**Background**

Contract sprayers and larger farms treat small, steep or wet fields that a tractor can't enter. They need a multirotor crop-spraying drone that travels folded in a pickup or van. We are a specialist maker selling through dealers, who also repair the aircraft. We plan 2,000 a year.

**Goals**

- Carry 30 litres of spray liquid (30 kg).
- Hover fully loaded for 0.13 hours on one battery, drawing about 9 kW.
- Full thrust at least 1.75 times the loaded weight, for gusts and braking.
- Spray at least 14 litres a minute in all, with droplet size adjustable in flight.
- Tell the pilot how much liquid is left.
- Fold and unfold by hand, without tools. An arm that isn't locked must be reported before take-off.
- Change the battery without tools.
- Dealers must be able to replace arms, propellers and tank with hand tools.

**Constraints**

- Folded, with propellers on: within 1.1 m long, 0.9 m wide and 0.85 m high.
- Ready to fly, over the turning propellers: no more than 2.9 m either way.
- Mass with battery and empty tank: at most 45 kg, a lift for two people.
- Battery: the pack that our dealers already stock. 51.8 V, 28 Ah, 10.2 kg; body 230 x 116 mm, head 240 mm wide, 310 mm high over its plug, without the carrying strap. The plug overhangs one wide side, with two blade contacts pointing down, and a square lug for a catch stands on one side.
- Outdoor use in dust, spray mist and fertiliser; hosed down every day.
- The parts made specially for this aircraft should cost no more than about 600 dollars a set, tooling apart.

# The design

**Lifting seventy kilograms inside 2.9 metres**

I aim for 40 kg with the battery, so take-off is at 70 kg, or 172 N a rotor. Six 0.9 m rotors would fit the span with nearly the same disc area as four of 1.09 m. They need two more arms, motors, controllers and folds, so I take four. The price is that the aircraft can't stay level after losing a motor. The flight controller therefore holds it inside a boundary set farther from people than it can travel while falling, which may leave field edges unsprayed; the buyer has yet to be asked about that.

A 1,092 mm propeller sweeps 0.94 m². Ideal hover power is 172^1.5 / √(2 x 1.225 x 0.94) = 1.49 kW. With an assumed figure of merit of 0.715 that is 2.1 kW at the shaft, or 7.1 N m at 2,800 rpm. At 340 N it becomes 5.8 kW and 14 N m near 3,900 rpm. I choose a direct-drive outrunner with a 104 x 27 mm stator, rated at 10 N m and 16.5 N m peak. Hover uses 71 % of the rating and full thrust 85 % of the peak. At 85 rpm/V the peak takes 16.5 / 0.112 = 147 A, just inside the controller's 150 A. A reducer would allow a smaller motor, but adds gears and oil to an arm tip that is hosed daily.

Lift passes from the shaft's head through the lower 6002 bearing into a shoulder of the die-cast base. The bell is die-cast too, with vanes under its top to move cooling air.

The cost aim rules out laid-up carbon blades. Mine are injection-moulded PA6-GF30, gated at the root so that the fibres lie along the pull. The eye is 40 x 20 mm. I estimate 5.8 kN of centrifugal pull at full thrust, about 14 MPa over its net section.

**Four arms along one body**

The joints lie 639 mm apart and the arms reach 636 and 600 mm to their rotors. Folded at one level, the arms on each side would collide. I therefore put the front joints at 526 mm and the rear ones at 437 mm above the floor, and pitch both folding planes 7° nose-down. Open, the front arms descend and the rear arms rise, which brings all four rotor mounts to about 485 mm. Folded, the planes are 166 mm apart. Motor and propeller take 123 mm of that above the tube's axis. A folded blade passes the front hinge root by an estimated 7 mm, which the first build must confirm.

Full thrust on a rear arm gives 340 x 0.636 = 216 N m at the joint. Even if the hinge pin took it all, its bushes, 49.5 mm apart, would carry 4.4 kN each: 55 MPa over 10 x 8 mm, against their 80. A forged 7075 latch, 80 mm from the pin, holds the faces together. Its keeper is an eccentric with 0.6 mm of throw, so a dealer can take out wear. An inductive sensor at each latch reports an open one.

The arm tubes are bought carbon fibre, 45 mm outside and 41 inside. Bending at the socket's mouth is 340 x 476 / 2,780 = 58 MPa. The same tube in aluminium would work but adds about 0.7 kg over four arms. Sockets and hinge roots are die-cast A380, since both combine lugs, pockets and thin walls that would be costly to mill 8,000 times a year.

**A frame with two drop-in bays**

A one-piece shell would need a large tool and couldn't be repaired in sections. I take two 20 x 60 x 3 mm aluminium box rails and two extruded cross beams, bolted together at each corner through the hinge root that embraces it. The rear arm bends a rail with about 340 x 0.503 = 171 N m, or 29 MPa on the plain section and under 40 through the bolt holes. Two 10 mm dowels at each root, 36 mm apart, carry the roll moment into the beam: 212 N m / 36 mm = 5.9 kN each, 98 MPa on the 6 mm wing.

The battery hangs behind the rotors' centre and the tank ahead of it. Taking the tank's middle as its centre, the two balance with about 19 kg of tank and liquid. The pack slides down between extruded guides onto a blade socket, and a sprung steel catch drops over its lug. A thumb releases it.

The landing gear is two bent 25 x 2 mm tubes in die-cast sockets, tied by two braces in moulded clamps. One socket casting carries the bolt patterns for all four legs.

**Tank, pumps and droplets**

The tank is rotomoulded HDPE with a 3.5 mm wall. Blow moulding would need a dearer tool at 2,000 a year. Rotomoulding doesn't hold threads well, so the filler necks and outlet are turned from polyethylene pipe and welded on. Four 50 kg load cells carry the tank: about 34 kg full, of which each front cell bears some 10 kg in hover and about 20 at full thrust, 20 / 50 = 40 % of its rating. Cells for 20 kg would weigh more finely, but full thrust would take their whole rating and a hard landing could break one. A float would misread a sloping tank; weighing doesn't, though flight accelerations need averaging and a check against the flowmeter.

One pump serves each side. At 7 litres a minute and 1.5 bar the liquid takes 17.5 W; the motor gives 0.15 N m at 9,000 rpm, or 141 W. The 8 mm hose then runs at 2.3 m/s. A strainer sits between the pumps behind a clear lid.

A nozzle boom would be wide and ties droplet size to pressure. I hang a spinning 80 mm disc under each rear rotor, whose speed sets the droplets. Flinging 7 litres a minute limits the 0.17 N m motor to 0.17 / (0.117 x 0.04²) = 910 rad/s, about 8,700 rpm. Its full 20,000 rpm is available only up to 3 litres a minute. Fine droplets therefore mean less flow.

**Wires through the folds**

Two copper busbars behind the battery socket feed an AWG8 pair to each controller at 44 A in hover. Wet fertiliser can reach them from the opening above, and leads leave them on all sides, where a cap would be in the way. They are therefore coated with epoxy, bare only where the socket and lugs seat, and the joints are sealed over after wiring with neutral-curing silicone, since the acid kind corrodes copper. The seal also covers the tips of the terminal screws, which stand 1.8 mm out behind the bars. A dealer who changes an arm seals its joints again. Front pairs follow the rails in clips. Every loom enters its arm through the hollow hinge root and a rubber grommet; spray hoses share the rear arms. The controllers are potted, and sit under finned cases inboard of the motors. PC-ABS covers shelter the distribution board, flight controller and radio, but they aren't sealed boxes: they open downward for legs and cables, sideways for the hinge roots, and the tail cover also upward for the battery's plug.

**Putting it together**

Frame and landing gear come first, then electronics, arms, tank module, covers, propellers and battery. In each motor, the lower bearing goes onto the shaft before both enter the base, and the upper one is pressed by both rings at once. Pushing the shaft through two seated bearings would load their balls.

For service, two M8 bolts free a propeller's blades. An arm comes off once its hinge pin is drawn and its loom, on a rear arm also its spray hose, is freed. The tank comes out after eight rail screws, one plug and two hoses.

**Where it stands against the brief**

- 30 litres: to be tested by filling.
- Hover: 1.45 kWh at 9 kW for 0.13 hours leaves 19 %. Shaft power alone is 8.3 kW, so the losses are tight: motors and controllers need 8.3 / 9 = 92 % together, to be worked out from their makers' curves before release. To be tested.
- Thrust: missed until the hinge roots are stronger. The motors give 4 x 340 / 687 = 1.98 times weight by estimate, to be tested, but a root may yield at 246 N, or 4 x 246 / 687 = 1.43 times. Full thrust on all four draws over 450 A, above the socket's 300 A rating, so the flight controller limits it to bursts of 2 s and holds the root mean square over any 10 s to 300 A. Even after 2 s at 500 A that leaves √((10 x 300² - 2 x 500²) / 8) = 224 A, above hover's 175. The pack's maker must confirm such currents and the voltage left under them, since 3,900 rpm alone takes 3,900 / 85 = 46 V.
- Flow of 14 litres a minute: to be tested. Droplet size: adjustable in flight through the disc's speed, with the flow limit above; the sizes are to be tested.
- Liquid left, and warning of an open latch: both provided, to be tested.
- Battery change without tools: met, by a thumb on the catch and a pull on the strap. The guides leave 0.5 mm on each side of the pack's body, to be tried with a stocked one. Folding without tools: provided, but the first build must confirm the folded blade's gap of 7 mm.
- Dealer repair with hand tools: met, with two bolts for the blades, one pin for an arm and eight screws for the tank, besides leads and hoses.
- Folded: met, about 0.97 x 0.78 x 0.75 m against 1.1 x 0.9 x 0.85, provided that the blade's gap is confirmed.
- Open: met, about 2.58 x 2.47 m against 2.9 either way.
- Mass: not shown. I aim for 40 kg against 45; the parts must be added up, stronger hinge roots included, and the first build weighed.
- Daily hosing: to be tested, above all round the busbars, whose coat and sealed joints must keep out wet fertiliser from the opening above. The distribution board, RTK module and radio have no coat in the model yet, and need one, with sealed plugs; the flight controller is coated but needs such plugs too. The camera and flowmeter, which stand outside the covers, have no sealing rating there and need IP67 types.
- Cost: not costed. Moulded blades, shared castings, sawn extrusions and the rotomoulded tank serve it, but the made parts have to be priced against 600 dollars a set.

Two weak spots need tests before release. The sharp corner where the rear hinge root's block meets its wing may first yield anywhere from 246 to 397 N of rotor thrust by my estimates, against 340 N. The front root has the same corner and takes 600 / 636 = 94 % of the moment. Both need a radius and a thicker wing, until even the lowest estimate reaches 1.5 x 340 = 510 N. Both sizes have to be worked out together with the screws, dowels and covers beside them, and with the folded blade's gap, which a thicker front root may narrow. The edge of the blade's bore might see 45 MPa in hover with an eye 14 mm thick, where the nylon lasts indefinitely only to about 40. The 20 mm eye brings that to 45 x 14 / 20 = 32 MPa, and takes 3 mm of the folded blade's gap. Full thrust still means 32 x (3,900 / 2,800)² = 62 MPa, so a spin test must settle the eye's life and repeat such bursts.

I have yet to put the stronger hinge roots into the model below. They hold up its release, and no aircraft leaves without the flight controller's two limits set, on distance from people and on bursts of full thrust.

design.py (build123d, millimetres) builds the pieces and their assembly, and ends with product, the parts list, where each made piece names the folder of its shop programs. Part 1 of 4:

FILE: design.py
"""Folding crop-spraying quadcopter, 30 litres. The nose points to +y."""
from collections import namedtuple
from contextlib import contextmanager
from functools import cache
from math import asin, atan2, cos, degrees, radians, sin, tan

from build123d import *


# ---- Airframe. All four arms swing in planes that are pitched nose-down; the front plane lies above the rear one.
PITCH = 7
End = namedtuple("End", "x y z turn sweep arm fold bolts rake")  # joint face, sweep of the arm, joint to rotor, fold, rail bolts behind the joint, leg against the hinge axis
LEG_RAKE, LEG_SPLAY = 27, 8.5
REAR = End(252, -294, 437, 0, 39, 636, 132, 107, LEG_RAKE - PITCH)
FRONT = End(246, 345, 526, 180, 35, 600, 128, 90, LEG_RAKE + PITCH)
RAIL_X, RAIL_W, RAIL_H, RAIL_WALL, RAIL_OVER = 156, 20, 60, 3, 35
BEAM_Y, BEAM_D, BEAM_H, BEAM_L = 34, 26, 60, 292
BEAM_WALLS = (6, 5, 4)  # outer, top and bottom, inner
BEAM_HOLES_X, BEAM_HOLES_Y = (44, 80), -13
WING, WING_H, WING_END, WING_SCREWS_X, WING_SCREWS_Z = 6, 56, 98, (108, 138), 17
RAIL_BOLT_R, WING_PAST, RAIL_SLEEVE, CORNER_SLEEVE = 25, 33, 7, 10
SHEAR_PIN_D, SHEAR_PIN_L, SHEAR_PIN_X, SHEAR_PIN_Z = 10, 18, 123, 18
DOWEL_GRIP = 0.03  # a pressed dowel's hole is reamed so much under size
MEMBER_Y, MEMBER_D, MEMBER_H, MEMBER_PORTS = 138, 16, 40, 12  # between battery bay and tank bay
CLIP, CLIP_PITCH, CLIP_X, CLIP_Y = (35, 10, 16), 18, (132, 128), (-90, 50, 145)  # loom and hose under beams and rails
DRAFT, GATE_LAND = 0.7, 0.7

# ---- Fold hinge and latch: x along the arm from the joint face, y toward the pin
BLOCK_W, BLOCK_H, BLOCK_WALL, BLOCK_L = 58, 77, 3.5, 62
SOCKET_L, SLEEVE_D, TUBE_SEAT, CROSS_BOLT_X = 160, 53, 90, 130
TUBE_D, TUBE_BORE, TUBE_PAST, BOND = 45, 41, 26, 0.15
PIN_Y, PIN_D, PIN_L, LUG_R, BUSH_D, BUSH_FLANGE = 42, 10, 75, 12, 12, 18
BUSH_L, TONGUE_T, FORK_SIDE, FORK_R = 9, 9, 29.4, 3
HINGE_SPRING, BLADE_SPRING = (20, 10.2, 1.1), (28, 14.2, 0.8)  # disc springs DIN 2093 A 20 and C 28
FORK, TONGUE, FORK_DEPTH = 31, 28.75, -11  # half heights of the machined faces, and how far back the fork is milled
LATCH_Y, KEEPER_X, PIVOT_X, SPRING_X, LATCH_H, LATCH_SWING = -38, -12, 18, 42, 15.6, 15
DOWEL_D, DOWEL_L, BRIDGE = 6, 28, 32
KEEPER_D, KEEPER_THROW, KEEPER_HEAD, KEEPER_STUD, KEEPER_FLATS = 8, 0.6, 10, 6, 7  # an eccentric that takes the play out of the latch
KEEPER_TOP, KEEPER_SEAT, KEEPER_NUT, KEEPER_END, FLATS_L = 19, 8.6, -13.5, -22, 4
SPRING_D, SPRING_WIRE, SPRING_SEAT, SPRING_FITTED, SPRING_FREE = 8, 0.9, -27.3, 16.5, 21
BUNG_L, BUNG_Z, LOOM_D, HOSE_D = 8, 10, 14, 12

# ---- Arm tip: origin on the tube's axis under the rotor, z along the rotor shaft
MOUNT_L, MOUNT_R, MOUNT_TOP, MOUNT_PAD, CLAMP_GAP, MOUNT_BOSS = 96, 26, 30, -36, 0.5, -12
KEY_X, KEY_L, KEY_W = -30, 14, 4  # in slots of the tube: they set the motor upright and keep it so
CLAMP_SCREWS = [(-38, y) for y in (-30, 30)]
MOTOR_BOLTS = [(x, y) for x in (-20, 20) for y in (-31, 31)]
BELL_D, BELL_Z0, BELL_Z1, BELL_TOP, SPIGOT_D, SPIGOT_H = 116, 41, 77, 3, 20, 2
BASE_D, BASE_T, BASE_BOSS, STATOR_BORE, TOWER_BORE = 96, 4, 7, 40, 28
TOWER_D = STATOR_BORE - 0.04  # room for the retaining compound that holds the stator
STATOR_D, MAGNETS_D, STACK_Z0, STACK_Z1 = 104, 113, BELL_Z0, 68
BEARING_D, BEARING_W, SHAFT_D, SHAFT_END, SHAFT_HEAD, BEARING_Z = 32, 9, 15, 12, 19.5, (33, 59)  # 6002
BEARING_SEAT, SHAFT_SEAT = BEARING_D - 0.02, SHAFT_D + 0.01  # N7 and m5
HUB_H, HUB_D, HUB_W, HUB_CIRCLE, BLADE_PIVOT, PLATE_T = 13, 46, 28, 31, 32, 4
HUB_SUNK = 4.5
EYE_D, EYE_T, EYE_BEVEL = 40, 20, (4, 1)
SPACER_D, SPACER_L, SHIM_T = 14, 24.5, 1.5
BLADE = [  # from the pivot: station, leading edge, trailing edge, pitch angle, thickness, edge land; 43 x 14 inch
    (3, 19.4, -19.4, 0, 19.2, 16), (25, 19, -19.5, 1.5, 15.5, 11), (45, 20, -23, 8, 11, 5), (70, 23, -34, 16, 8, 2), (100, 28, -50, 20, 5.9, 1),
    (135, 30, -57, 19, 4.9, 1), (180, 30, -56, 15, 4.5, 1), (235, 28, -50, 12, 4.4, 1), (295, 25, -43, 10, 4.2, 1), (355, 22, -36, 8.5, 3.8, 1),
    (415, 18, -30, 7, 3.3, 1), (460, 14, -25, 6.5, 2.8, 1), (492, 8, -22, 6, 2.3, 1), (514, -2, -20, 6, 1.6, 1)]
BLEND, CAMBER, BLADE_RISE = (25, 135), 0.35, 4  # the shank turns into the aerofoil, and rises in line with lift and centrifugal pull
FURROW_W, FURROW_PITCH, FURROW_STARTS, FURROW_SKIN, FURROW_DRAFT, EYE_WEB = 2.8, 6.7, (7.8, 12.5, 7.8), 3.4, 1.5, 2.5
ESC_X0, ESC_X1, ESC_W, TRAY_Z0, TRAY_Z1, CASE_Z, ESC_TOP, ESC_WALL = -200, -62, 56, 24, 33, 50, 57, 2.5
CASE_SCREWS = [(x, y) for x in (-188, -84) for y in (-31, 31)]
ESC_SCREWS = [(x, y) for x in (-166, -132) for y in (-32.5, 32.5)]
MODULE_TOP, PAD_T = CASE_Z - ESC_WALL - 1.5, 2  # the case squeezes the thermal pad by a quarter
WIRE_SLOT_X, WIRE_SLOT_L, WIRE_SLOT_W = -174, 44, 24
SUPPLY_X, TERMINAL_Z, PHASE_X, PHASE_Z, TERMINAL_PITCH = -126, 34, -78, 30, 12
LAMP_D, LAMP_H, LAMP_NECK = 48, 14, 36

# ---- Atomiser, hanging from the knuckle
KNUCKLE_Z, KNUCKLE_D, KNUCKLE_W, STEM_D, STEM_L, STEM_LEAN, SEAT_SCREWS = -86, 40, 14, 24, 106, 2, 22
CAN_D, CAN_L, CAN_RIBS, CAN_PORT_R, SPINNER_MOTOR_D = 67, 70, 18, 25, 36
FEED_R, FEED_D, FITTING_D, FITTING_L = 25.8, 10.5, 12, 12  # hose fittings M12 x 1.5
CAN_PORTS = (60, 180, 300)
DISC_D, DISC_VANES, DISC_GAP, FEED_PLATE_T = 80, 24, 7, 3

# ---- Landing gear
LEG_D, LEG_WALL, LEG_BEND, BRACE_D, BRACE_WALL, BRACE_Z = 25, 2, 60, 20, 1.5, 76
PADDLE_R, PADDLE_T, LEG_SLEEVE_D, LEG_SEAT, LEG_SLEEVE_END, LEG_BOLT = 33, 9, 33, 65, 130, 112
TOES, RAMP = ((221, -215), (236, 353)), (15, 153, 120)  # where the ramps leave the floor; their run inward, along and up
TEE_L, TEE_SLEEVE, TEE_SEAT, TEE_SCREWS, TEE_PIN = 54, 70, 17, 20, 48

# ---- Covers: origin in the middle of the cross beam's inner face, -y outward
Cover = namedtuple("Cover", "reach half top bottom keel shoulder recess flange leg")
TAIL = Cover(181, 192, 104, -98, 66, 62, -63, -160, -42)
NOSE = Cover(240, 186, 84, -85, 148, 60, -40, -160, -68)
WALL, CREASE, BACK_HALF, CORNER, BELT, ROOF, BAY_WALL = 2.5, 5, 66, 20, (-12, 8), 34, 5
DECK_T, DECK_HALF, DECK_BEND, FLANGE_IN, RADAR = 3, 88, 4, 35, (96, 22, 80)
DECK_Z = -BEAM_H / 2 - DECK_T
DECK_SCREWS = [(x, y) for x in (-74, 74) for y in (-58, -108)]
SEAM_SCREWS, RADAR_SCREWS, RADAR_SOCKET = (41, 22), (39, 32), (28, 11)
GNSS_AT, WHIP_AT, ALTIMETER_Y, CAMERA_Z = (136, -48), (128, -116), -140, -60
BOARD, BOARD_Y, BOARD_HOLES, BOARD_LEADS, BOARD_LIFT = (124, 70, 1.6), -97, (57, 30), ((12, 22), (-22, 6)), 8
BAR, BAR_Z, BAR_FIX, BAR_LUGS, SOCKET_BACK, SOCKET_TOP = (152, 16, 5), (62, 40), 9, (26, 47, 68), -50, 72
CONTROLLER, MODULE, SOCKET_RIM = (84, 56, 20), (48, 36, 14), 2
CONTROLLER_SOCKETS = {"trunk": (-12, 18, 13.5, 7.5), "altimeter": (12, 20, 7, 4.5), "esc 1": (33, 16, 6, 4.5), "esc -1": (-33, 4, 6, 4.5), "latch 1": (33, -6, 6, 4.5), "latch -1": (-33, -8, 6, 4.5),
                      "module 1": (28, -20, 7, 4.5), "radar": (10, -20, 7, 4.5), "camera": (-8, -20, 7, 4.5), "module -1": (-28, -20, 8, 4.5)}
MODULE_SOCKETS = {"link": (0, 4, 8, 4.5), "aerial 1": (16, -6, 4, 4), "aerial -1": (-16, -6, 4, 4)}

# ---- Battery, in the rear bay's frame
PACK_W, PACK_D, PACK_Y, PACK_Z0, PACK_SEAT, PACK_Z1 = 230, 116, 65, -177, 47, 126
PACK_HEAD, PACK_LUG, PACK_LUG_Z = 240, (3.5, 16, 14), 72  # the catch's lug: proud, wide, high
CATCH_W, CATCH_T, CATCH_R, CATCH_SCREWS, CATCH_X, CATCH_Z = 30, 0.8, 4, 9, PACK_HEAD / 2 + 0.5, 10
CATCH_HEEL, CATCH_L, CATCH_TAB, CATCH_FLARE, CATCH_PLAY, CATCH_SWING = 7, 74, 20, 35, 0.8, 5
GUIDE_L, GUIDE_WALL, GUIDE_REAR_X, GUIDE_FRONT_X, GUIDE_SCREWS_Z = 80, 2.5, 134, 124, 16

# ---- Tank and pumps
TANK_WALL, TANK_R, TANK_HALF, TANK_WIDE, TANK_BACK, TANK_FRONT, TANK_BROW = 3.5, 16, 142, 197, -84, 246, 276
SUMP_TOP, TANK_TOP, SLOPE, CHANNEL, SADDLE = 338, 704, 30, 4, 36
NECK_AT, NECK_TILT, NECK_D, CAP_D, CAP_H = (129, 12, 734), 10, 138, 153, 30
NECK_BORE, NECK_L, NECK_PITCH, NECK_NOSE = 123.4, 28, 3, 6  # welded on, not moulded with the tank
SPOUT_BORE, SPOUT_L, UNION_PITCH, UNION_SEAL = 36.2, 12, 2, 45.5
PUMP_Y, PUMP_Z, CROSS, UNION_D, UNION_BORE, NUT_D, NUT_L, GASKET_T, SQUEEZED = 10, 298, 43, 48, 41, 60, 22, 2, 1.7
PUMP_D, PUMP_L, VOLUTE_L, PUMP_FLANGE, PUMP_SCREWS_R, OUTLET_Z, OUTLET_L, OUTLET_D = 66, 107, 40, 4, 29.5, 26.5, 35, 18
PUMP_SCREWS = (45, 135, 225, 315)
PUMP_STAND, FLUTES, FLUTE = 40, (30, 150, 210, 270, 330), (12, 37, 0.6)
PUMP_LUG_Z, PUMP_LUG_X, VOLUTE_FLANGE, LID_NUT_L, HOSE_NUT = 68, 38, 3.5, 18, (22, 16)
METER_S, METER, METER_SCREWS, METER_PORTS = 169, (84, 56, 26), (29, 32), (13, 44, 14)
SPARE_S, SPARE_X = 115, (66, 118)
HUB_Z, HUB_SCREWS, HUB_PLUGS = 525, 68, 13
CELL_Y, CELL_SCREWS = (-50, 180), (36, 50)
INSERT_D, INSERT_L, INSERT_FLANGE = 7, 15, 1

ADD, CUT, KEEP = Mode.ADD, Mode.SUBTRACT, Mode.INTERSECT
X, Y, Z = Vector(1, 0, 0), Vector(0, 1, 0), Vector(0, 0, 1)
BOTH = (1, -1)
THREAD_PITCH = {3: 0.5, 4: 0.7, 5: 0.8, 6: 1, 8: 1.25, 12: 1.5}
WASHERS = {"Washer M3": (3.2, 7, 0.5), "Washer M5": (5.3, 10, 1), "Washer M8": (8.4, 16, 1.6), "Wide washer M6": (6.4, 18, 1.6)}  # ISO 7089 and ISO 7093
Bore = namedtuple("Bore", "at along d depth kind", defaults=["drill"])  # kind: drill, flat, ream, tap, blind tap


# ======================================================================== Features
def slope(angle):
    return tan(radians(angle))


def thread_core(d, pitch):
    return round(d - 1.08 * pitch, 1)


def polar(r, angle):
    return r * cos(radians(angle)), r * sin(radians(angle))


def point(frame, *p):
    return (frame * Pos(*p)).position


def way(frame, *v):
    return point(frame, *v) - frame.position


def outline(corners):
    """A polygon; a third number rounds that corner."""
    with BuildSketch(mode=Mode.PRIVATE) as sketch:
        flat = [c[:2] for c in corners]
        turn = sum(a[0] * b[1] - a[1] * b[0] for a, b in zip(flat, flat[1:] + flat[:1]))
        Polygon(*(flat if turn > 0 else flat[::-1]), align=None)
        for x, y, r in (c for c in corners if len(c) == 3):
            fillet(sketch.vertices().sort_by_distance((x, y, 0))[0], r)
    return sketch.face()


def oblong(x0, x1, y0, y1, r=0):
    return outline([(x, y, r) if r else (x, y) for x, y in ((x0, y0), (x1, y0), (x1, y1), (x0, y1))])


def centred(w, h, r=0):
    return oblong(-w / 2, w / 2, -h / 2, h / 2, r)


def prism(face, z0, z1, draft=0, on=Plane.XY):
    """The face extruded from z0 to z1 over a plane, narrowing by the draft as it goes."""
    solid = Solid.extrude(face, Z * abs(z1 - z0))
    if draft:
        solid = solid.draft([f for f in solid.faces() if abs(f.normal_at().Z) < 0.5], Plane.XY, draft)
    return on.location * Pos(0, 0, z0) * (solid if z1 > z0 else solid.mirror(Plane.XY))


def pad(face, z0, z1, draft=0, on=Plane.XY, mode=ADD):
    add(prism(face, z0, z1, draft, on), mode=mode)


def cone(at, along, d, length, draft=0):
    on = Plane(Vector(at), z_dir=Vector(along))
    return Solid.make_cone(d / 2, d / 2 - length * slope(draft), length, on) if draft else Solid.make_cylinder(d / 2, length, on)


def boss(at, along, d, length, draft=0, mode=ADD):
    add(cone(at, along, d, length, draft), mode=mode)


def revolved(profile, at=Pos()):
    return at * Solid.revolve(Plane.XZ * outline(profile), 360, Axis.Z)


def turned(profile, at=Pos(), mode=ADD):
    add(revolved(profile, at), mode=mode)


def ring(bore, d, z0, z1, mode=ADD):
    turned([(bore / 2, z0), (d / 2, z0), (d / 2, z1), (bore / 2, z1)], mode=mode)


def crossed(plan, side):
    """What a plan (x, y) and a side view (x, z) have in common."""
    return prism(plan, -200, 200) & prism(side, -200, 200, on=Plane.XZ)


def drilled(bores):
    for at, along, d, depth, kind in bores:
        r, core = d / 2, (d - THREAD_PITCH.get(d, 0)) / 2
        tip = {"drill": [(0, depth + 0.6 * r)], "blind tap": [(core, depth), (core, depth + d / 2), (0, depth + d / 2 + 0.6 * core)]}.get(kind, [(0, depth)])
        turned([(0, 0), (r, 0), (r, depth), *tip], Plane(Vector(at), z_dir=Vector(along)).location, CUT)


def faceted(facets, radius, inset=0):
    """A convex body, symmetric about x = 0, with rounded creases. A facet is (bearing of its normal from -y toward +x, its rise, a point on it)."""
    core = Solid.make_box(2000, 2000, 2000, Plane((-1000, -1000, -1000)))
    for bearing, rise, (x, y, z) in facets:
        for side in BOTH if bearing % 180 and abs(rise) < 90 else (1,):
            level, up = polar(1, rise)
            normal = Vector(side * level * sin(radians(bearing)), -level * cos(radians(bearing)), up)
            core = core.split(Plane(Vector(side * x, y, z) - normal * radius, z_dir=normal), Keep.BOTTOM)
    return core.offset_3d([], radius - inset, kind=Kind.ARC)


def creases(solid):
    """The edges at which two faces meet without a blend."""
    sides = {}
    for face in solid.faces():
        for edge in face.edges():
            sides.setdefault(edge, []).append(face)
    return [edge for edge, (a, *b) in sides.items() if b and a.normal_at(edge @ 0.5).get_angle(b[0].normal_at(edge @ 0.5)) > 3]


def grip_ribs(count, r0, r1, width, z0, z1):
    rib = prism(oblong(r0, r1, -width / 2, width / 2), z0, z1, DRAFT)
    add([Rot(0, 0, 360 * k / count) * rib for k in range(count)])


# ======================================================================== Frames of reference
def station(end):
    """Between the two joint faces of one end; +y points amidships, z along the hinge pins."""
    return Pos(0, end.y, end.z) * Rot(-PITCH, 0, 0) * Rot(0, 0, end.turn)


def corner(end):
    return Pos(end.x, 0, 0) * Rot(0, 0, -end.sweep)


def hinge(end, side):
    return station(end) * Rot(0, 0 if side > 0 else 180, 0) * corner(end)


def upright(end, side):
    return hinge(end, side) * Rot(0 if side > 0 else 180, 0, 0)


def tip(end, side):
    along = way(hinge(end, side), X)
    return Plane(point(hinge(end, side), end.arm, 0, 0), x_dir=along, z_dir=Z - along * along.Z).location


def bay(end):
    return Pos(point(station(end), 0, BEAM_Y, 0)) * Rot(0, 0, end.turn) * Pos(0, BEAM_D, 0)


def paddle(end, side):
    return station(end) * Pos(side * (RAIL_X - PADDLE_T / 2), end.bolts, 0) * Rot(-end.rake, 0, 0) * Rot(0, 0, 0 if side > 0 else 180)


def rail_bolts(end):
    y, z = polar(RAIL_BOLT_R, end.rake)
    return [(end.bolts + a * y, b * z) for a in BOTH for b in BOTH]


RAIL_FROM, RAIL_TO = (point(station(end), 0, end.bolts, 0) for end in (REAR, FRONT))
RAIL_SLOPE = degrees(atan2(RAIL_TO.Z - RAIL_FROM.Z, RAIL_TO.Y - RAIL_FROM.Y))
RAIL = Pos(RAIL_FROM) * Rot(RAIL_SLOPE, 0, 0)
LEG_WAY = Vector(sin(radians(LEG_SPLAY)), 0, -cos(radians(LEG_SPLAY)))
RAMP_SKEW = degrees(asin(RAMP[0] / Vector(RAMP).length))
SLOPED_WALL = Pos(0, PUMP_Y, PUMP_Z) * Rot(SLOPE, 0, 0) * Pos(0, 0, PUMP_STAND) * Rot(0, 180, 0)  # y up the tank's wall from the pumps, z out of it


def on_rail(y):
    return RAIL * Pos(0, (y - RAIL_FROM.Y) / cos(radians(RAIL_SLOPE)), 0)


def load_cell(k, side):
    """x outward from the tank's insert, y toward the cell's fixed end."""
    along = way(RAIL, Y) * BOTH[k]
    return Plane(point(on_rail(CELL_Y[k]), side * (TANK_HALF + INSERT_FLANGE), 0, 0), x_dir=X * side, z_dir=(X * side).cross(along)).location


def neck(side):
    return Pos(side * NECK_AT[0], *NECK_AT[1:]) * Rot(0, side * NECK_TILT, 0)


def pump(side):
    """z outward from the inlet's face, y toward the tank's wall."""
    return Plane((side * (CROSS + SQUEEZED), PUMP_Y, PUMP_Z), x_dir=way(SLOPED_WALL, Y) * side, z_dir=X * side).location


MEMBER = Pos(on_rail(bay(REAR).position.Y + MEMBER_Y).position)


# ======================================================================== Centre frame
def side_rail_bores():
    spots = [(point(station(end), 0, y, z), CORNER_SLEEVE + 0.1) for end in (REAR, FRONT) for y, z in rail_bolts(end)]
    spots += [(point(MEMBER, 0, 0, s * MEMBER_PORTS), RAIL_SLEEVE + 0.1) for s in BOTH]
    spots += [(point(load_cell(k, 1), 0, y, 0), RAIL_SLEEVE + 0.1) for k in (0, 1) for y in CELL_SCREWS]
    clips = [Bore(point(RAIL.inverse() * on_rail(y), 0, 0, -RAIL_H / 2), Z, 3, RAIL_WALL + 2, "tap") for y in CLIP_Y]
    return [Bore((RAIL_W / 2, *tuple(point(RAIL.inverse(), p))[1:]), -X, d, RAIL_W + 1) for p, d in spots] + clips


def make_side_rail():
    with BuildPart() as rail:
        with BuildSketch(Plane.XZ.offset(RAIL_OVER)):
            Rectangle(RAIL_W, RAIL_H)
            Rectangle(RAIL_W - 2 * RAIL_WALL, RAIL_H - 2 * RAIL_WALL, mode=CUT)
        extrude(amount=-round((RAIL_TO - RAIL_FROM).length + 2 * RAIL_OVER))
        drilled(side_rail_bores())
    return rail.part


def cross_beam_section():
    outer, flange, inner = BEAM_WALLS
    cell = lambda y0, y1, z, r: outline([(y0, -z, r), (y0, z, r), (y1 + z * slope(PITCH), z, r), (y1 - z * slope(PITCH), -z, r)])
    return cell(0, -BEAM_D, BEAM_H / 2, 1) - cell(-inner, outer - BEAM_D, BEAM_H / 2 - flange, 1)


def cross_beam_bores():
    face = Pos(0, -BEAM_D, 0) * Rot(-PITCH, 0, 0)
    bores = [Bore(point(face, s * x, 0, t * WING_SCREWS_Z), way(face, Y), 6, 10, "tap") for s in BOTH for t in BOTH for x in WING_SCREWS_X]
    bores += [Bore(point(face, s * SHEAR_PIN_X, 0, t * SHEAR_PIN_Z), way(face, Y), SHEAR_PIN_D - DOWEL_GRIP, 8, "ream") for s in BOTH for t in BOTH]
    bores += [Bore((s * x, BEAM_HOLES_Y, t * BEAM_H / 2), Z * -t, 5, 8, "tap") for s in BOTH for t in BOTH for x in BEAM_HOLES_X]
    bores += [Bore((s * x, BEAM_HOLES_Y, -t * BEAM_H / 2), Z * t, 3, 7, "tap") for s in BOTH for t, x in zip(BOTH, CLIP_X)]  # the front beam lies upside down
    return bores + [Bore((s * GUIDE_REAR_X, 0, t * GUIDE_SCREWS_Z), -Y, 4, 6, "tap") for s in BOTH for t in BOTH]


def make_cross_beam():
    with BuildPart() as beam:
        extrude(Plane.YZ * cross_beam_section(), BEAM_L / 2, both=True)
        drilled(cross_beam_bores())
    return beam.part


def bay_member_section():
    with BuildSketch(mode=Mode.PRIVATE) as section:
        RectangleRounded(MEMBER_D, MEMBER_H, 4)
        RectangleRounded(MEMBER_D - 6, 13, 2, mode=CUT)
        with Locations((0, MEMBER_PORTS), (0, -MEMBER_PORTS)):
            Circle(2.1, mode=CUT)
    return section.face()


def bay_member_bores():
    bores = [Bore((s * RAIL_X, 0, t * MEMBER_PORTS), X * -s, 5, 14, "tap") for s in BOTH for t in BOTH]
    return bores + [Bore((s * GUIDE_FRONT_X, MEMBER_D / 2, 0), -Y, 4.5, MEMBER_D + 1) for s in BOTH]


def make_bay_member():
    with BuildPart() as member:
        extrude(Plane.YZ * bay_member_section(), RAIL_X, both=True)
        drilled(bay_member_bores())
    return member.part


def battery_guide_section():
    """A channel round the pack's narrow side, with a foot at each end and a pad for the catch."""
    x, y, foot, lip = PACK_W / 2 + 0.5, PACK_D / 2 + 0.5, (MEMBER_Y - MEMBER_D / 2) / 2, 12
    half = [(x, y, 1), (x - lip, y, 1), (x - lip, y + GUIDE_WALL, 1), (x - 1, y + GUIDE_WALL, 1), (x - 1, foot, 1), (GUIDE_REAR_X + 6, foot, 1), (GUIDE_REAR_X + 6, foot - 4, 1), (x + GUIDE_WALL, foot - 4, 1),
            (x + GUIDE_WALL, CATCH_W / 2 + 1, 1), (CATCH_X, CATCH_W / 2 + 1, 1)]
    return outline(half + [(a, -b, r) for a, b, r in half[::-1]])


def battery_guide_bores(side):
    foot = (MEMBER_Y - MEMBER_D / 2) / 2
    bores = [Bore((GUIDE_REAR_X, -side * foot, t * GUIDE_SCREWS_Z), Y * side, 4.5, 5) for t in BOTH]
    bores += [Bore((GUIDE_REAR_X, side * foot, t * GUIDE_SCREWS_Z), Y * -side, 7, 5) for t in BOTH]  # a driver passes here
    bores += [Bore((CATCH_X, s * CATCH_SCREWS, CATCH_Z), -X, 3, 7, "tap") for s in BOTH if side > 0]
    return bores + [Bore((GUIDE_FRONT_X, side * foot, MEMBER.position.Z - bay(REAR).position.Z), Y * -side, 4, 6, "tap")]


def battery_guide(side):
    with BuildPart() as guide:
        pad(battery_guide_section(), PACK_SEAT - GUIDE_L, PACK_SEAT)
        drilled(battery_guide_bores(side))
    return guide.part


def make_right_battery_guide():
    return battery_guide(1)


def make_left_battery_guide():
    return battery_guide(-1)


def catch_window():
    top, half = CATCH_Z - PACK_LUG_Z - CATCH_PLAY, PACK_LUG[1] / 2 + 1.5
    return oblong(-half, half, top, top + PACK_LUG[2] + 3, 1)


def make_battery_catch():
    """A leaf spring whose window drops over a square lug of the pack; the thumb bends it aside by its flared end."""
    knee, slant = Vector(-CATCH_L, 0), 180 - CATCH_FLARE
    end = knee + Vector(polar(CATCH_TAB, slant))
    lip = end + Vector(polar(CATCH_T, slant - 90))
    section = [(CATCH_HEEL, 0), (knee.X, 0, CATCH_R + CATCH_T), (end.X, end.Y), (lip.X, lip.Y), (knee.X + CATCH_T * slope(CATCH_FLARE / 2), CATCH_T, CATCH_R), (CATCH_HEEL, CATCH_T)]
    with BuildPart() as catch:
        pad(outline(section), -CATCH_W / 2, CATCH_W / 2, on=Plane.YZ)
        pad(catch_window(), 0, CATCH_T, mode=CUT)
        with Locations((CATCH_SCREWS, 0), (-CATCH_SCREWS, 0)):
            Hole(1.7)
    return catch.part


def root_plan(end, corners):
    """An outline given square to the frame, as the hinge root has it."""
    return corner(end).inverse() * outline(corners)


def root_angle(end, grow=0):
    """The frame's corner, which the root's two wings embrace."""
    x, y = RAIL_X + RAIL_W + grow, BEAM_Y - grow
    return prism(root_plan(end, [(x, y), (x, 500), (-300, 500), (-300, y)]), -100, 100)


def root_window(end):
    """The opening through which cables and hose pass into the cover."""
    return prism(oblong(-125, 3 - BRIDGE, -28, 28, 6), 150, 23, 1.2, Plane.XZ) - root_angle(end, WING)


def root_casting(end):
    x, y, reach, lean = RAIL_X + RAIL_W, BEAM_Y, end.bolts + WING_PAST, slope(DRAFT)
    flank = PIN_Y - BLOCK_W / 2
    horn = Vector(0, PIN_Y) + Vector(polar(flank + 14 * lean, end.fold - 90)) + Vector(polar(14, end.fold))  # stops the folded arm
    with BuildPart() as root:
        pad(centred(BLOCK_W + 260 * lean, BLOCK_H + 260 * lean, 5), -130, 0, DRAFT, Plane.YZ)
        add(root_angle(end), mode=CUT)
        wings = root_plan(end, [(x, y), (x, reach), (x + WING, reach), (x + WING, y - WING), (WING_END, y - WING), (WING_END, y)])
        wings = (wings & oblong(-300, 0, wings.bounding_box().min.Y + GATE_LAND, 300)).face()
        add(crossed(wings, outline([(0, -WING_H / 2), (0, WING_H / 2), (-190, WING_H / 2 + 190 * lean), (-190, -WING_H / 2 - 190 * lean)])))
        lug = prism(outline([(0, 24), (0, PIN_Y), (7, PIN_Y + 9), (horn.X, horn.Y), (-10, horn.Y - 0.5, 6), (-62, 24)]), 25, 45) + cone((0, PIN_Y, 25), Z, 2 * LUG_R, 20)
        lug = lug.split(Plane((0, PIN_Y, PIN_L / 2 + 0.5), z_dir=(lean, lean, 1)), Keep.BOTTOM).split(Plane((0, PIN_Y, FORK - 0.5), z_dir=(lean, lean, -1)), Keep.BOTTOM)
        ear = crossed(outline([(0, -27), (0, -36), (-5, LATCH_Y - 10, 8), (-BRIDGE - 2, LATCH_Y - 10.5), (-BRIDGE - 2, -27)]), outline([(0, 8.5), (0, 13.9), (-BRIDGE - 2, 14.3), (-BRIDGE - 2, 8.1)]))
        add([lug, lug.mirror(Plane.XY), ear, ear.mirror(Plane.XY)])
        add(prism(centred(BLOCK_W - 2 * BLOCK_WALL, BLOCK_H - 2 * BLOCK_WALL, 4), 0, -130, DRAFT, Plane.YZ) - root_angle(end, WING), mode=CUT)
        add(root_window(end), mode=CUT)
    return root.part


def root_bores(end):
    to_root = corner(end).inverse()
    bores = [Bore((0, PIN_Y, s * (PIN_L / 2 + 1)), Z * -s, 18, 1, "flat") for s in BOTH]
    bores += [Bore((0, PIN_Y, PIN_L / 2), -Z, PIN_D, PIN_L + 2, "ream")]
    keeper = (KEEPER_X, LATCH_Y - KEEPER_THROW)
    bores += [Bore((*keeper, 15), -Z, KEEPER_HEAD + 0.1, 15 + KEEPER_SEAT, "flat"), Bore((*keeper, -KEEPER_SEAT), -Z, KEEPER_STUD + 0.1, 7, "flat"), Bore((*keeper, KEEPER_NUT - 1.5), Z, 13, 1.5, "flat")]
    bores += [Bore(point(to_root, x, BEAM_Y - WING, s * WING_SCREWS_Z), way(to_root, Y), 6.6, WING + 1) for x in WING_SCREWS_X for s in BOTH]
    bores += [Bore(point(to_root, SHEAR_PIN_X, BEAM_Y - WING, s * SHEAR_PIN_Z), way(to_root, Y), SHEAR_PIN_D, WING + 2, "ream") for s in BOTH]
    return bores + [Bore(point(to_root, RAIL_X + RAIL_W, y, z), way(to_root, X), 6, WING + 4, "blind tap") for y, z in rail_bolts(end)]


def hinge_root(end):
    with BuildPart() as root:
        add(root_casting(end))
        pad(oblong(FORK_SIDE, 80, -FORK, FORK, FORK_R), FORK_DEPTH, 20, on=Plane.YZ, mode=CUT)
        drilled(root_bores(end))
    return root.part


def make_rear_hinge_root():
    return hinge_root(REAR)


def make_front_hinge_root():
    return hinge_root(FRONT)


def socket_loft(rows):
    return Solid.make_loft([Plane.YZ.offset(x) * centred(w, h, r).outer_wire() for x, w, h, r in rows], ruled=True)


def socket_pocket():
    return socket_loft([(0, BLOCK_W - 2 * BLOCK_WALL, BLOCK_H - 2 * BLOCK_WALL, 4), (BLOCK_L - 1, 49.5, 62, 10), (TUBE_SEAT - 4, 44, 47, 20), (TUBE_SEAT, TUBE_BORE, TUBE_BORE, 20)])


def socket_outside():
    with BuildPart() as body:
        add(socket_loft([(0, BLOCK_W, BLOCK_H, 4), (4, BLOCK_W - 8 * slope(DRAFT), BLOCK_H - 8 * slope(DRAFT), 4), (BLOCK_L, BLOCK_W - 2 * BLOCK_L * slope(DRAFT), 69, 13), (TUBE_SEAT + 4, SLEEVE_D + 1.6, SLEEVE_D + 1.6, 25), (SOCKET_L, SLEEVE_D, SLEEVE_D, 24.5)]))
        plan = outline([(0, 24), (0, PIN_Y), (5.3, PIN_Y + 10.7), (56, 27), (56, 24)]) + Pos(0, PIN_Y) * Face(Wire.make_circle(LUG_R))
        lug = crossed(plan.face(), outline([(-13, TONGUE - TONGUE_T + 0.3), (0, TONGUE - TONGUE_T), (57, TONGUE - TONGUE_T + 0.7), (57, TONGUE - 0.3), (0, TONGUE + 0.4), (-13, TONGUE + 0.24)]))
        ear = crossed(outline([(0, -27), (0, LATCH_Y - 8.3), (PIVOT_X + 6, LATCH_Y - 8, 8), (PIVOT_X + 18, -27)]), outline([(0, 8), (0, 14.3), (40, 13.8), (40, 8.5)]))
        add([lug, lug.mirror(Plane.XY), ear, ear.mirror(Plane.XY)])
    return body.part


def socket_bores():
    bores = [Bore((0, PIN_Y, s * (TONGUE + 1)), Z * -s, BUSH_FLANGE + 1, 1, "flat") for s in BOTH]
    bores += [Bore((0, PIN_Y, TONGUE), -Z, BUSH_D, 2 * TONGUE + 2, "ream"), Bore((PIVOT_X, LATCH_Y, 15), -Z, DOWEL_D - DOWEL_GRIP, 31, "ream")]
    bores += [Bore((CROSS_BOLT_X, s * 28, 0), Y * -s, 11, 2, "flat") for s in BOTH]
    return bores + [Bore((CROSS_BOLT_X, 26, 0), -Y, 5.2, 54), Bore((SPRING_X, SPRING_SEAT - 2, 0), Y, SPRING_D + 0.5, 2, "flat")]


def make_arm_socket():
    with BuildPart() as socket:
        add(socket_outside())
        add(socket_pocket(), mode=CUT)
        r = (TUBE_D + BOND) / 2
        turned([(0, TUBE_SEAT), (r, TUBE_SEAT), (r, SOCKET_L - 0.6), (r + 0.6, SOCKET_L), (0, SOCKET_L)], Rot(0, 90, 0), CUT)
        drilled(socket_bores())
    return socket.part


def latch_forging():
    """About its pivot: the hook with its lead-in toward -x, the thumb lever toward +x."""
    catch, lever = KEEPER_X - PIVOT_X - KEEPER_D / 2, 43
    wall = -LATCH_Y - BLOCK_W / 2 + (PIVOT_X + lever) * slope(DRAFT)
    rest = (wall - lever * sin(radians(LATCH_SWING))) / cos(radians(LATCH_SWING)) + 0.2
    plan = outline([(catch, 3.5, 0.8), (catch - 3.5, 3.5, 1), (catch - 9, -5, 2), (catch - 6, -11, 3), (lever, -8.5, 2), (lever, rest, 1), (10, rest, 3), (4.5, 6.5, 5), (-4.5, 6.5, 5), (-11, -KEEPER_D / 2, 3), (catch, -KEEPER_D / 2, 2)])
    with BuildPart() as latch:
        for s in BOTH:
            pad(plan, 0, s * LATCH_H / 2, 3)
    return latch.part


def latch_bores():
    floor = SPRING_SEAT - SPRING_FITTED - LATCH_Y
    return [Bore((0, 0, LATCH_H / 2), -Z, DOWEL_D + 0.1, LATCH_H + 1), Bore((SPRING_X - PIVOT_X, 0, 0), -Y, SPRING_D + 1.5, -floor, "flat")]


def make_fold_latch():
    with BuildPart() as latch:
        add(latch_forging())
        drilled(latch_bores())
    return latch.part


def make_latch_keeper():
    """Turned by its flats until the hook draws the joint tight, then locked by its nut."""
    r = KEEPER_STUD / 2
    with BuildPart() as keeper:
        ring(0, KEEPER_HEAD, KEEPER_SEAT, KEEPER_TOP)
        boss((0, KEEPER_THROW, -KEEPER_SEAT), Z, KEEPER_D, 2 * KEEPER_SEAT)
        turned([(0, KEEPER_END), (r - 0.7, KEEPER_END), (r, KEEPER_END + 0.7), (r, -KEEPER_SEAT), (0, -KEEPER_SEAT)])
        for s in BOTH:
            pad(oblong(-KEEPER_HEAD, KEEPER_HEAD, s * KEEPER_FLATS / 2, s * KEEPER_HEAD), KEEPER_TOP - FLATS_L, KEEPER_TOP, mode=CUT)
    return keeper.part


def make_latch_spring():
    with BuildPart() as spring:
        ring(SPRING_D - 2 * SPRING_WIRE, SPRING_D, 0, SPRING_FITTED)
    return spring.part


def make_arm_grommet():
    with BuildPart() as grommet:
        boss((0, 0, 0), Z, TUBE_BORE, BUNG_L)
        boss((0, BUNG_Z, 0), Z, LOOM_D, BUNG_L, mode=CUT)
        boss((0, -BUNG_Z, 0), Z, HOSE_D, BUNG_L, mode=CUT)
    return grommet.part


# ======================================================================== Landing gear
SPLAYED = Rot(0, LEG_SPLAY, 0)  # the paddle against the sleeve, which lies along z


def sleeve_roof(x):
    return x, 6 - LEG_SEAT - abs(x + 9) * slope(6)


def leg_socket_outside():
    r, face = LEG_SLEEVE_D / 2, Plane(SPLAYED * Plane.YZ.location)
    with BuildPart() as socket:
        add(SPLAYED * cone((PADDLE_T / 2, 0, 0), -X, 2 * PADDLE_R, PADDLE_T, 10))
        pad(outline([(-10, PADDLE_R + 1), (10, PADDLE_R + 1), (30, -10), (27, -34), (12.5, -LEG_SEAT + 2), (-12.5, -LEG_SEAT + 2), (-27, -34), (-30, -10)]), PADDLE_T / 2, -PADDLE_T / 2, 10, face)
        roof = outline([sleeve_roof(x) for x in (-20, -9, 20)] + [(20, -LEG_SLEEVE_END), (-20, -LEG_SLEEVE_END)])
        add(crossed(Rot(0, 0, 90) * Face(Wire.make_circle(r)), roof))
    return socket.part


def leg_socket_bores():
    """One casting serves all four legs: the paddle has the bolt holes of either end, both ways round."""
    angles = [0, 180] + [base + s * 2 * end.rake for end in (REAR, FRONT) for s in BOTH for base in (0, 180)]
    bores = [Bore(point(SPLAYED, -PADDLE_T / 2, *polar(RAIL_BOLT_R, a)), way(SPLAYED, X), 6.6, PADDLE_T + 1) for a in angles]
    bores += [Bore((0, 0, -LEG_SLEEVE_END), Z, LEG_D + 0.25, LEG_SLEEVE_END - LEG_SEAT, "flat")]
    bores += [Bore((0, s * 17, -LEG_BOLT), Y * -s, 11, 1.5, "flat") for s in BOTH]
    return bores + [Bore((0, 15.5, -LEG_BOLT), -Y, 5.2, 33)]


def make_leg_socket():
    with BuildPart() as socket:
        add(leg_socket_outside())
        drilled(leg_socket_bores())
    return socket.part


def hoop_corners(side):
    """The landing hoop's centre line from the rear socket to the front one."""
    legs = []
    for end, s, (x, y), inward in ((REAR, side, TOES[0], 1), (FRONT, -side, TOES[1], -1)):
        top, down = point(paddle(end, s), LEG_WAY * LEG_SEAT), way(paddle(end, s), LEG_WAY)
        toe = Vector(side * x, y, LEG_D / 2)
        legs.append([top, top + down * ((LEG_D / 2 - top.Z) / down.Z), toe, toe + Vector(-side * RAMP[0], inward * RAMP[1], RAMP[2])])
    return legs[0] + legs[1][::-1]


def hoop_bores(side):
    return [Bore(point(paddle(end, s), LEG_WAY * LEG_BOLT + Y * LEG_D / 2), way(paddle(end, s), -Y), 5.2, LEG_D + 1) for end, s in ((REAR, side), (FRONT, -side))]


def make_right_landing_hoop():
    with BuildPart() as hoop:
        with BuildLine() as path:
            FilletPolyline(*hoop_corners(1), radius=LEG_BEND)
        start, second = hoop_corners(1)[:2]
        with BuildSketch(Plane(start, z_dir=second - start)):
            Circle(LEG_D / 2)
            Circle(LEG_D / 2 - LEG_WALL, mode=CUT)
        sweep(path=path.wire())
        drilled(hoop_bores(1))
    return hoop.part


def make_left_landing_hoop():
    with BuildPart() as hoop:
        add(make_right_landing_hoop())
        mirror(about=Plane.YZ, mode=Mode.REPLACE)
    return hoop.part


def tee(k, side):
    """Where brace k meets a hoop's ramp: x along the brace, z up the ramp."""
    foot, crest = (hoop_corners(side)[i] for i in ((2, 3), (5, 4))[k])
    ramp = crest - foot
    return Plane(foot + ramp * ((BRACE_Z - foot.Z) / ramp.Z), x_dir=X * -side, z_dir=(0, ramp.Y, ramp.Z)).location


def tee_half(s, length):
    """A half shell round the slanting hoop, with its flanges and two screw bosses, on the side s of the split."""
    skew = Rot(0, RAMP_SKEW, 0)
    with BuildPart() as half:
        add(skew * cone((0, 0, -50), Z, LEG_D + 7, 100))
        add(skew * prism(oblong(0, s * 4, -30, 30), -50, 50))
        pad(outline([(a * y, b * z, 3) for a, b, rows in ((1, 1, 1), (-1, 1, -1), (-1, -1, 1), (1, -1, -1)) for y, z in ((TEE_SCREWS + 6, 7), (19, TEE_L / 2))[::rows]]), -s * 5, s * 25, 1, Plane.YZ, KEEP)
        for t in BOTH:
            boss((0, t * TEE_SCREWS, 0), X * s, 9.5, length, 1)
        add(skew * prism(oblong(s * CLAMP_GAP, -s * 30, -40, 40), -60, 60), mode=CUT)
    return half.part


def tee_hoop():
    return Rot(0, RAMP_SKEW, 0) * cone((0, 0, -150), Z, LEG_D, 300)


def brace_tee_moulding():
    with BuildPart() as body:
        add(tee_half(1, 14))
        boss((5, 0, 0), X, BRACE_D + 8, TEE_SLEEVE - 5, 0.8)
        add(tee_hoop(), mode=CUT)
        for t in BOTH:
            boss((-1, t * TEE_SCREWS, 0), X, 3.3, 16, -0.6, CUT)
        add(cone((TEE_SLEEVE, 0, 0), -X, BRACE_D - 0.2, TEE_SLEEVE - 8, 1) - Rot(0, RAMP_SKEW, 0) * cone((0, 0, -50), Z, LEG_D + 6, 100), mode=CUT)
    return body.part


def brace_tee_bores():
    return [Bore((TEE_SLEEVE, 0, 0), -X, BRACE_D + 0.25, TEE_SLEEVE - TEE_SEAT, "flat"), Bore((TEE_PIN, 0, -14), Z, 8, 1.5, "flat"), Bore((TEE_PIN, 0, -12.5), Z, 3.7, 4)]


def make_brace_tee():
    with BuildPart() as body:
        add(brace_tee_moulding())
        drilled(brace_tee_bores())
    return body.part


def make_tee_cap():
    with BuildPart() as cap:
        add(tee_half(-1, 5))
        add(tee_hoop(), mode=CUT)
        for t in BOTH:
            boss((1, t * TEE_SCREWS, 0), -X, 4.5, 7, mode=CUT)
    return cap.part


def brace_half(k):
    return tee(k, 1).position.X - TEE_SEAT


def brace_bores(k):
    return [Bore((s * (brace_half(k) + TEE_SEAT - TEE_PIN), 0, -BRACE_D / 2), Z, 2.8, 3) for s in BOTH]


def brace(k):
    with BuildPart() as tube:
        with BuildSketch(Plane.YZ):
            Circle(BRACE_D / 2)
            Circle(BRACE_D / 2 - BRACE_WALL, mode=CUT)
        extrude(amount=brace_half(k), both=True)
        drilled(brace_bores(k))
    return tube.part


def make_rear_brace():
    return brace(0)


def make_front_brace():
    return brace(1)


# ======================================================================== Decks and covers
def deck_plan(c):
    """The deck's level part, up to where its bend starts."""
    y = FLANGE_IN - c.reach + DECK_T + DECK_BEND
    half = [(RADAR[0] / 2, y), (RADAR[0] / 2, y + 3), (DECK_HALF - 18, y + 3), (DECK_HALF, y + 21), (DECK_HALF, -2)]
    return half + [(-a, b) for a, b in half[::-1]]


def deck_windows(c):
    """A lightening window, and slots that leave a bar for cable ties."""
    return [oblong(-56, 56, -56, -36, 5)] + [oblong(s * 70, s * 80, -96, -70, 3) for s in BOTH]


def radar_screws(c):
    return [(s * RADAR_SCREWS[0], c.flange + RADAR[2] / 2 + t * RADAR_SCREWS[1]) for s in BOTH for t in BOTH]


def deck_bores(c):
    top, face = DECK_Z + DECK_T, FLANGE_IN - c.reach
    bores = [Bore((s * x, BEAM_HOLES_Y, top), -Z, 5.5, 4) for s in BOTH for x in BEAM_HOLES_X]
    bores += [Bore((x, y, top), -Z, 3, 5, "tap") for x, y in DECK_SCREWS] + [Bore((x, face, z), Y, 3, 5, "tap") for x, z in radar_screws(c)]
    if c is TAIL:
        return bores + [Bore((s * BOARD_HOLES[0], BOARD_Y + t * BOARD_HOLES[1], top), -Z, 3, 5, "tap") for s in BOTH for t in BOTH]
    return bores + [Bore((s * 29, face, CAMERA_Z), Y, 3, 5, "tap") for s in BOTH]

def deck(c):
    face, top = FLANGE_IN - c.reach, DECK_Z + DECK_T
    with BuildPart() as plate:
        pad(outline(deck_plan(c)), DECK_Z, top)
        bend = outline([(face + 9, top), (face, top, DECK_BEND + DECK_T), (face, c.flange), (face + DECK_T, c.flange), (face + DECK_T, DECK_Z, DECK_BEND), (face + 9, DECK_Z)])
        pad(bend, -RADAR[0] / 2, RADAR[0] / 2, on=Plane.YZ)
        for window in deck_windows(c):
            pad(window, DECK_Z, top, mode=CUT)
        drilled(deck_bores(c))
    return plate.part


def make_tail_deck():
    return deck(TAIL)


def make_nose_deck():
    return deck(NOSE)


def cover_facets(c, up):
    back, cheek, flank = (0, -c.reach), (BACK_HALF, -c.reach), (c.half, 0)
    edge = (c.half - 10, (c.half - 10 - BACK_HALF) * slope(CORNER) - c.reach)
    belt = [(bearing, up * 1.5, (*p, 0)) for bearing, p in ((0, back), (CORNER, cheek), (55, edge), (90, flank), (180, (0, BAY_WALL)))] + [(0, -up * 90, (0, 0, -up * 20))]
    if up > 0:
        z = BELT[1]
        return belt + [(0, ROOF, (*back, z)), (CORNER, ROOF, (*cheek, z)), (90, 7, (*flank, z)), (90, 34, (c.half - 6, 0, c.shoulder)), (0, 90, (0, 0, c.top))]
    z = BELT[0]
    return belt + [(0, -5, (*back, z)), (CORNER, -8, (*cheek, z)), (55, -9, (*edge, z)), (90, -6, (*flank, z)), (90, -75, (c.keel, 0, c.bottom)), (180, -40, (0, BAY_WALL - 1, -40)), (0, -90, (0, 0, c.bottom))]


@cache
def cover_body(c, up, inset=0):
    """One half of a cover as a solid, with its screw wells and the radar's recess; with an inset, the room inside it."""
    wells = [(s * BEAM_HOLES_X[1], BEAM_HOLES_Y, BEAM_H / 2) for s in BOTH] if up > 0 else [(x, y, DECK_Z) for x, y in DECK_SCREWS] + [(s * SEAM_SCREWS[0], SEAM_SCREWS[1] - c.reach, 0) for s in BOTH]
    with BuildPart() as body:
        add(faceted(cover_facets(c, up), CREASE, inset))
        split(bisect_by=Plane.XY, keep=Keep.TOP if up > 0 else Keep.BOTTOM)
        for x, y, z in wells:
            boss((x, y, z + up * (WALL - inset)), Z * up, 10.5 + 1.6 * inset, 120, -1, CUT)
        if up < 0:
            pad(oblong(-55 - inset, 55 + inset, -400, 44 - c.reach + inset, 4 + inset), -110, c.recess + inset, 1.5, mode=CUT)
            if c is TAIL:
                pad(oblong(-60 - inset, 60 + inset, -400, 11 - c.reach + inset, 3 + inset), -110, -43 + inset, 1.5, mode=CUT)
    return body.part


def cover_notches(up):
    """The openings for the hinge roots."""
    return [prism(oblong(s * (WING_END - 5), s * 230, -76, 40), 0, 52 if up > 0 else -47, 3) for s in BOTH]


def cover_mouths(c, up):
    """Openings that the outer half of the mould forms: for the battery's plug above, for legs, trunk cables and hoses below."""
    if up > 0:
        return [prism(oblong(-38, 38, SOCKET_BACK - 5, 40, 4), c.top + 1, SOCKET_TOP - 2, 3)] if c is TAIL else []
    way_out = [(WING_END + 7, 40), (WING_END + 7, -35, 8), (139, c.leg + 1, 8), (169, c.leg - 29, 8), (230, c.leg - 29), (230, 40)]
    return [prism(outline([(s * x, *rest) for x, *rest in way_out]), -20, -100, -3) for s in BOTH]


def upper_cover(c):
    with BuildPart() as shell:
        add(cover_body(c, 1))
        add(cover_body(c, 1, WALL), mode=CUT)
        for s in BOTH:
            at = (s * SEAM_SCREWS[0], SEAM_SCREWS[1] - c.reach, 0)
            add(cone(at, Z, 8, 60, -0.6) & cover_body(c, 1, WALL / 2))
            boss(at, Z, 3.5, 34, 0.5, CUT)
            boss((s * BEAM_HOLES_X[1], BEAM_HOLES_Y, BEAM_H / 2), Z, 5.8, WALL, mode=CUT)
            if c is NOSE:
                boss((s * GNSS_AT[0], GNSS_AT[1], c.top - WALL), Z, 8.4, WALL, mode=CUT)
        add(cover_notches(1) + cover_mouths(c, 1), mode=CUT)
    return shell.part


def lower_cover(c):
    with BuildPart() as shell:
        add(cover_body(c, -1))
        add(cover_body(c, -1, WALL), mode=CUT)
        add(cover_notches(-1), mode=CUT)
        add(cover_mouths(c, -1), mode=CUT)
        for x, y in DECK_SCREWS:
            boss((x, y, DECK_Z), -Z, 4, WALL, mode=CUT)
        face = FLANGE_IN - c.reach
        slot = [(RADAR[0] / 2 + 1.5, face + 4.5), (RADAR[0] / 2 + 1.5, face - 1.5), (32.5, face - 1.5), (32.5, face - 17)]
        pad(outline(slot + [(-x, y) for x, y in slot[::-1]]), c.recess + WALL, c.recess, 3, mode=CUT)
        for s in BOTH:
            boss((s * SEAM_SCREWS[0], SEAM_SCREWS[1] - c.reach, 0), -Z, 4.6, WALL, mode=CUT)
            if c is NOSE:
                boss((s * WHIP_AT[0], WHIP_AT[1], c.bottom), Z, 8.4, WALL, mode=CUT)
                boss((s * 25, ALTIMETER_Y, c.bottom), Z, 3.4, WALL, mode=CUT)
        if c is NOSE:
            boss((0, ALTIMETER_Y, c.bottom), Z, 12, WALL, mode=CUT)
    return shell.part


def make_tail_upper_cover():
    return upper_cover(TAIL)


def make_tail_lower_cover():
    return lower_cover(TAIL)


def make_nose_upper_cover():
    return upper_cover(NOSE)


def make_nose_lower_cover():
    return lower_cover(NOSE)


def busbar_bores():
    return [Bore((s * x, 0, BAR[2]), -Z, 5, BAR[2] + 2, "tap") for s in BOTH for x in BAR_LUGS]


def make_busbar():
    with BuildPart() as bar:
        with BuildSketch():
            RectangleRounded(*BAR[:2], 3)
            with Locations((BAR_FIX, 0), (-BAR_FIX, 0)):
                Circle(2.75, mode=CUT)
        extrude(amount=BAR[2])
        drilled(busbar_bores())
    return bar.part


def make_distribution_board():
    with BuildPart() as board:
        with BuildSketch():
            RectangleRounded(*BOARD[:2], 3)
            with GridLocations(2 * BOARD_HOLES[0], 2 * BOARD_HOLES[1], 2, 2):
                Circle(1.6, mode=CUT)
            with Locations(*BOARD_LEADS):
                Circle(1.35, mode=CUT)
        extrude(amount=BOARD[2])
    return board.part


# ======================================================================== Motor mount and speed controller
def mount_room():
    """The tube's seat and the neck that holds the lamp."""
    end = MOUNT_L / 2
    return revolved([(0, -150), (TUBE_D / 2, -150), (TUBE_D / 2, end - 2.6), (LAMP_NECK / 2, end - 2.5), (LAMP_NECK / 2, 150), (0, 150)], Rot(0, 90, 0))


def mount_shell(s):
    end = MOUNT_L / 2
    with BuildPart() as shell:
        turned([(0, -end - 0.3), (MOUNT_R, -end + 0.2), (MOUNT_R, end - 0.2), (0, end + 0.3)], Rot(0, 90, 0))
        split(bisect_by=Plane.XY.offset(s * CLAMP_GAP), keep=Keep.TOP if s > 0 else Keep.BOTTOM)
        pad(outline([(-45, -38, 7), (26, -38, 6), (42, -24), (42, 24), (26, 38, 6), (-45, 38, 7)]), s * CLAMP_GAP, s * 4, 2)
    return shell.part


def mount_key(s):
    return prism(Pos(KEY_X, 0) * centred(KEY_L, KEY_W, 1.8), s * (TUBE_D / 2 + 0.5), s * TUBE_BORE / 2, DRAFT)


def make_motor_mount():
    with BuildPart() as mount:
        add(mount_shell(1))
        for x in (-20, -7, 7, 20):
            pad(oblong(x - 1.6, x + 1.6, -33, 33), 2, MOUNT_TOP, DRAFT)
        for x, y in MOTOR_BOLTS:
            boss((x, y, 2), Z, 12.5, MOUNT_TOP - 2, DRAFT)
            boss((x, y, 0), Z, 6.1, MOUNT_TOP, 0.6, CUT)
        for x, y in CLAMP_SCREWS:
            boss((x, y, 2), Z, 9.5, 10, 1)
            boss((x, y, 0), Z, 3.5, 12, 0.5, CUT)
        add(mount_room(), mode=CUT)
        add(mount_key(1))
    return mount.part


def make_mount_cap():
    with BuildPart() as cap:
        add(mount_shell(-1))
        pad(oblong(-42, 22, -15.5, 15.5, 4), -14, MOUNT_PAD, 1)
        add(prism(oblong(-39, 19, -12.5, 12.5, 2), MOUNT_PAD, -14, 1) - cone((-60, 0, 0), X, 2 * MOUNT_R, 120), mode=CUT)
        pad(oblong(-1.6, 1.6, -SEAT_SCREWS, SEAT_SCREWS), -10, MOUNT_PAD, DRAFT)
        pad(oblong(-21.6, -18.4, -14, 14), -14, MOUNT_PAD, DRAFT)
        for s in BOTH:
            boss((0, s * SEAT_SCREWS, -2), -Z, 9, -MOUNT_PAD - 2, DRAFT)
            boss((0, s * SEAT_SCREWS, MOUNT_PAD), Z, 3.5, 22, 0.5, CUT)
        for x, y in MOTOR_BOLTS:
            boss((x, y, -2), -Z, 12.5, -MOUNT_BOSS - 2, 1)
            boss((x, y, 0), -Z, 5.8, -MOUNT_BOSS, 0.6, CUT)
        for x, y in CLAMP_SCREWS:
            boss((x, y, 0), -Z, 4.6, 4, 1, CUT)
        add(mount_room(), mode=CUT)
        add(mount_key(-1))
        pad(oblong(TUBE_PAST - 2, 43, -14, 14, 5), -10, -30, 2, mode=CUT)  # hose and atomiser lead leave here; it drains the front arms
    return cap.part


def esc_plan(inset=0):
    return oblong(ESC_X0 + inset, ESC_X1 - inset, inset - ESC_W / 2, ESC_W / 2 - inset, 5 - inset)


def tray_room():
    return prism(esc_plan(ESC_WALL), TRAY_Z1, TRAY_Z0 + ESC_WALL, 1.5)


def phase_way(s):
    """The phase leads leave between tray and case."""
    return prism(oblong(ESC_X1 - 6, ESC_X1 + 6, -17, 17), TRAY_Z1, TRAY_Z1 + s * 4, 4)


def make_controller_tray():
    with BuildPart() as tray:
        pad(esc_plan(), TRAY_Z1, TRAY_Z0, 1.5)
        for x in (-146, -122, -80):  # cradles on the tube
            pad(oblong(x - 1.1, x + 1.1, -16, 16), TRAY_Z0, 17, 1)
        for s in BOTH:
            pad(oblong(-194, -146, s * 13, s * 15.2), TRAY_Z0, 17, 1)
        boss((ESC_X0, 0, 0), X, TUBE_D, 150, mode=CUT)
        for x, y in ESC_SCREWS:
            boss((x, y, TRAY_Z1), -Z, 10.5, TRAY_Z1 - TRAY_Z0, 1)
            boss((x, y, TRAY_Z1), -Z, 4, TRAY_Z1 - TRAY_Z0, 0.6, CUT)
        for x, y in CASE_SCREWS:
            boss((x, y, TRAY_Z1), -Z, 8, TRAY_Z1 - TRAY_Z0, 1)
            boss((x, y, TRAY_Z1), -Z, 2.3, TRAY_Z1 - TRAY_Z0, mode=CUT)
        add(tray_room(), mode=CUT)
        pad(Pos(WIRE_SLOT_X, 0) * centred(WIRE_SLOT_L, WIRE_SLOT_W, 8), TRAY_Z0 + ESC_WALL, TRAY_Z0, 3, mode=CUT)
        add(phase_way(-1), mode=CUT)
    return tray.part


def saddle_section(r):
    return (Face(Wire.make_circle(r)) + outline([polar(r, -3), (r + 2, 37), (-r - 2, 37), polar(r, 183)])).face()


def saddle_side():
    x0, x1 = ESC_SCREWS[0][0], ESC_SCREWS[-1][0]
    return outline([(x0 - 7, TRAY_Z0 - 1), (x1 + 7, TRAY_Z0 - 1), (x1 - 1, -30), (x0 + 1, -30)])


def make_controller_saddle():
    (x0, _), (x1, _), top = ESC_SCREWS[0], ESC_SCREWS[-1], TRAY_Z0 - 1
    with BuildPart() as saddle:
        pad(saddle_section(TUBE_D / 2 + ESC_WALL), x0 - 10, x1 + 10, on=Plane.YZ)
        pad(saddle_side(), -50, 50, on=Plane.XZ, mode=KEEP)
        pad(oblong(x0 - 7, x1 + 7, -38, 38, 5), top, top - 3, 10)
        for x, y in ESC_SCREWS:
            boss((x, y, top), -Z, 7.5, 12, 1)
            pad(oblong(x - 1, x + 1, y * 0.7, y), top, top - 11, 1)
            boss((x, y, top), -Z, 2.7, 12, -0.6, CUT)
        pad(saddle_section(TUBE_D / 2), x0 - 10, x1 + 10, on=Plane.YZ, mode=CUT)
    return saddle.part


def case_body(inset=0):
    with BuildPart() as body:
        pad(esc_plan(inset), TRAY_Z1, CASE_Z - inset, 2.5)
        pad(oblong(ESC_X0 + 2 + inset, -142 - inset, inset + 2 - ESC_W / 2, ESC_W / 2 - 2 - inset, 5 - inset), CASE_Z - inset, ESC_TOP - inset, 4)
    return body.part


def make_controller_case():
    with BuildPart() as case:
        add(case_body())
        for k in range(11):
            pad(Pos(-136 + 6.8 * k, 0) * centred(2.4, ESC_W - 8), CASE_Z, ESC_TOP, 2.5)
        for x, y in CASE_SCREWS:
            pad(oblong(x - 4.5, x + 4.5, y * 0.7, y * 1.14, 4), TRAY_Z1, TRAY_Z1 + 2, 3)
            boss((x, y, TRAY_Z1), Z, 3.5, 2, 3, CUT)
        add(case_body(ESC_WALL), mode=CUT)
        add(phase_way(1), mode=CUT)
    return case.part
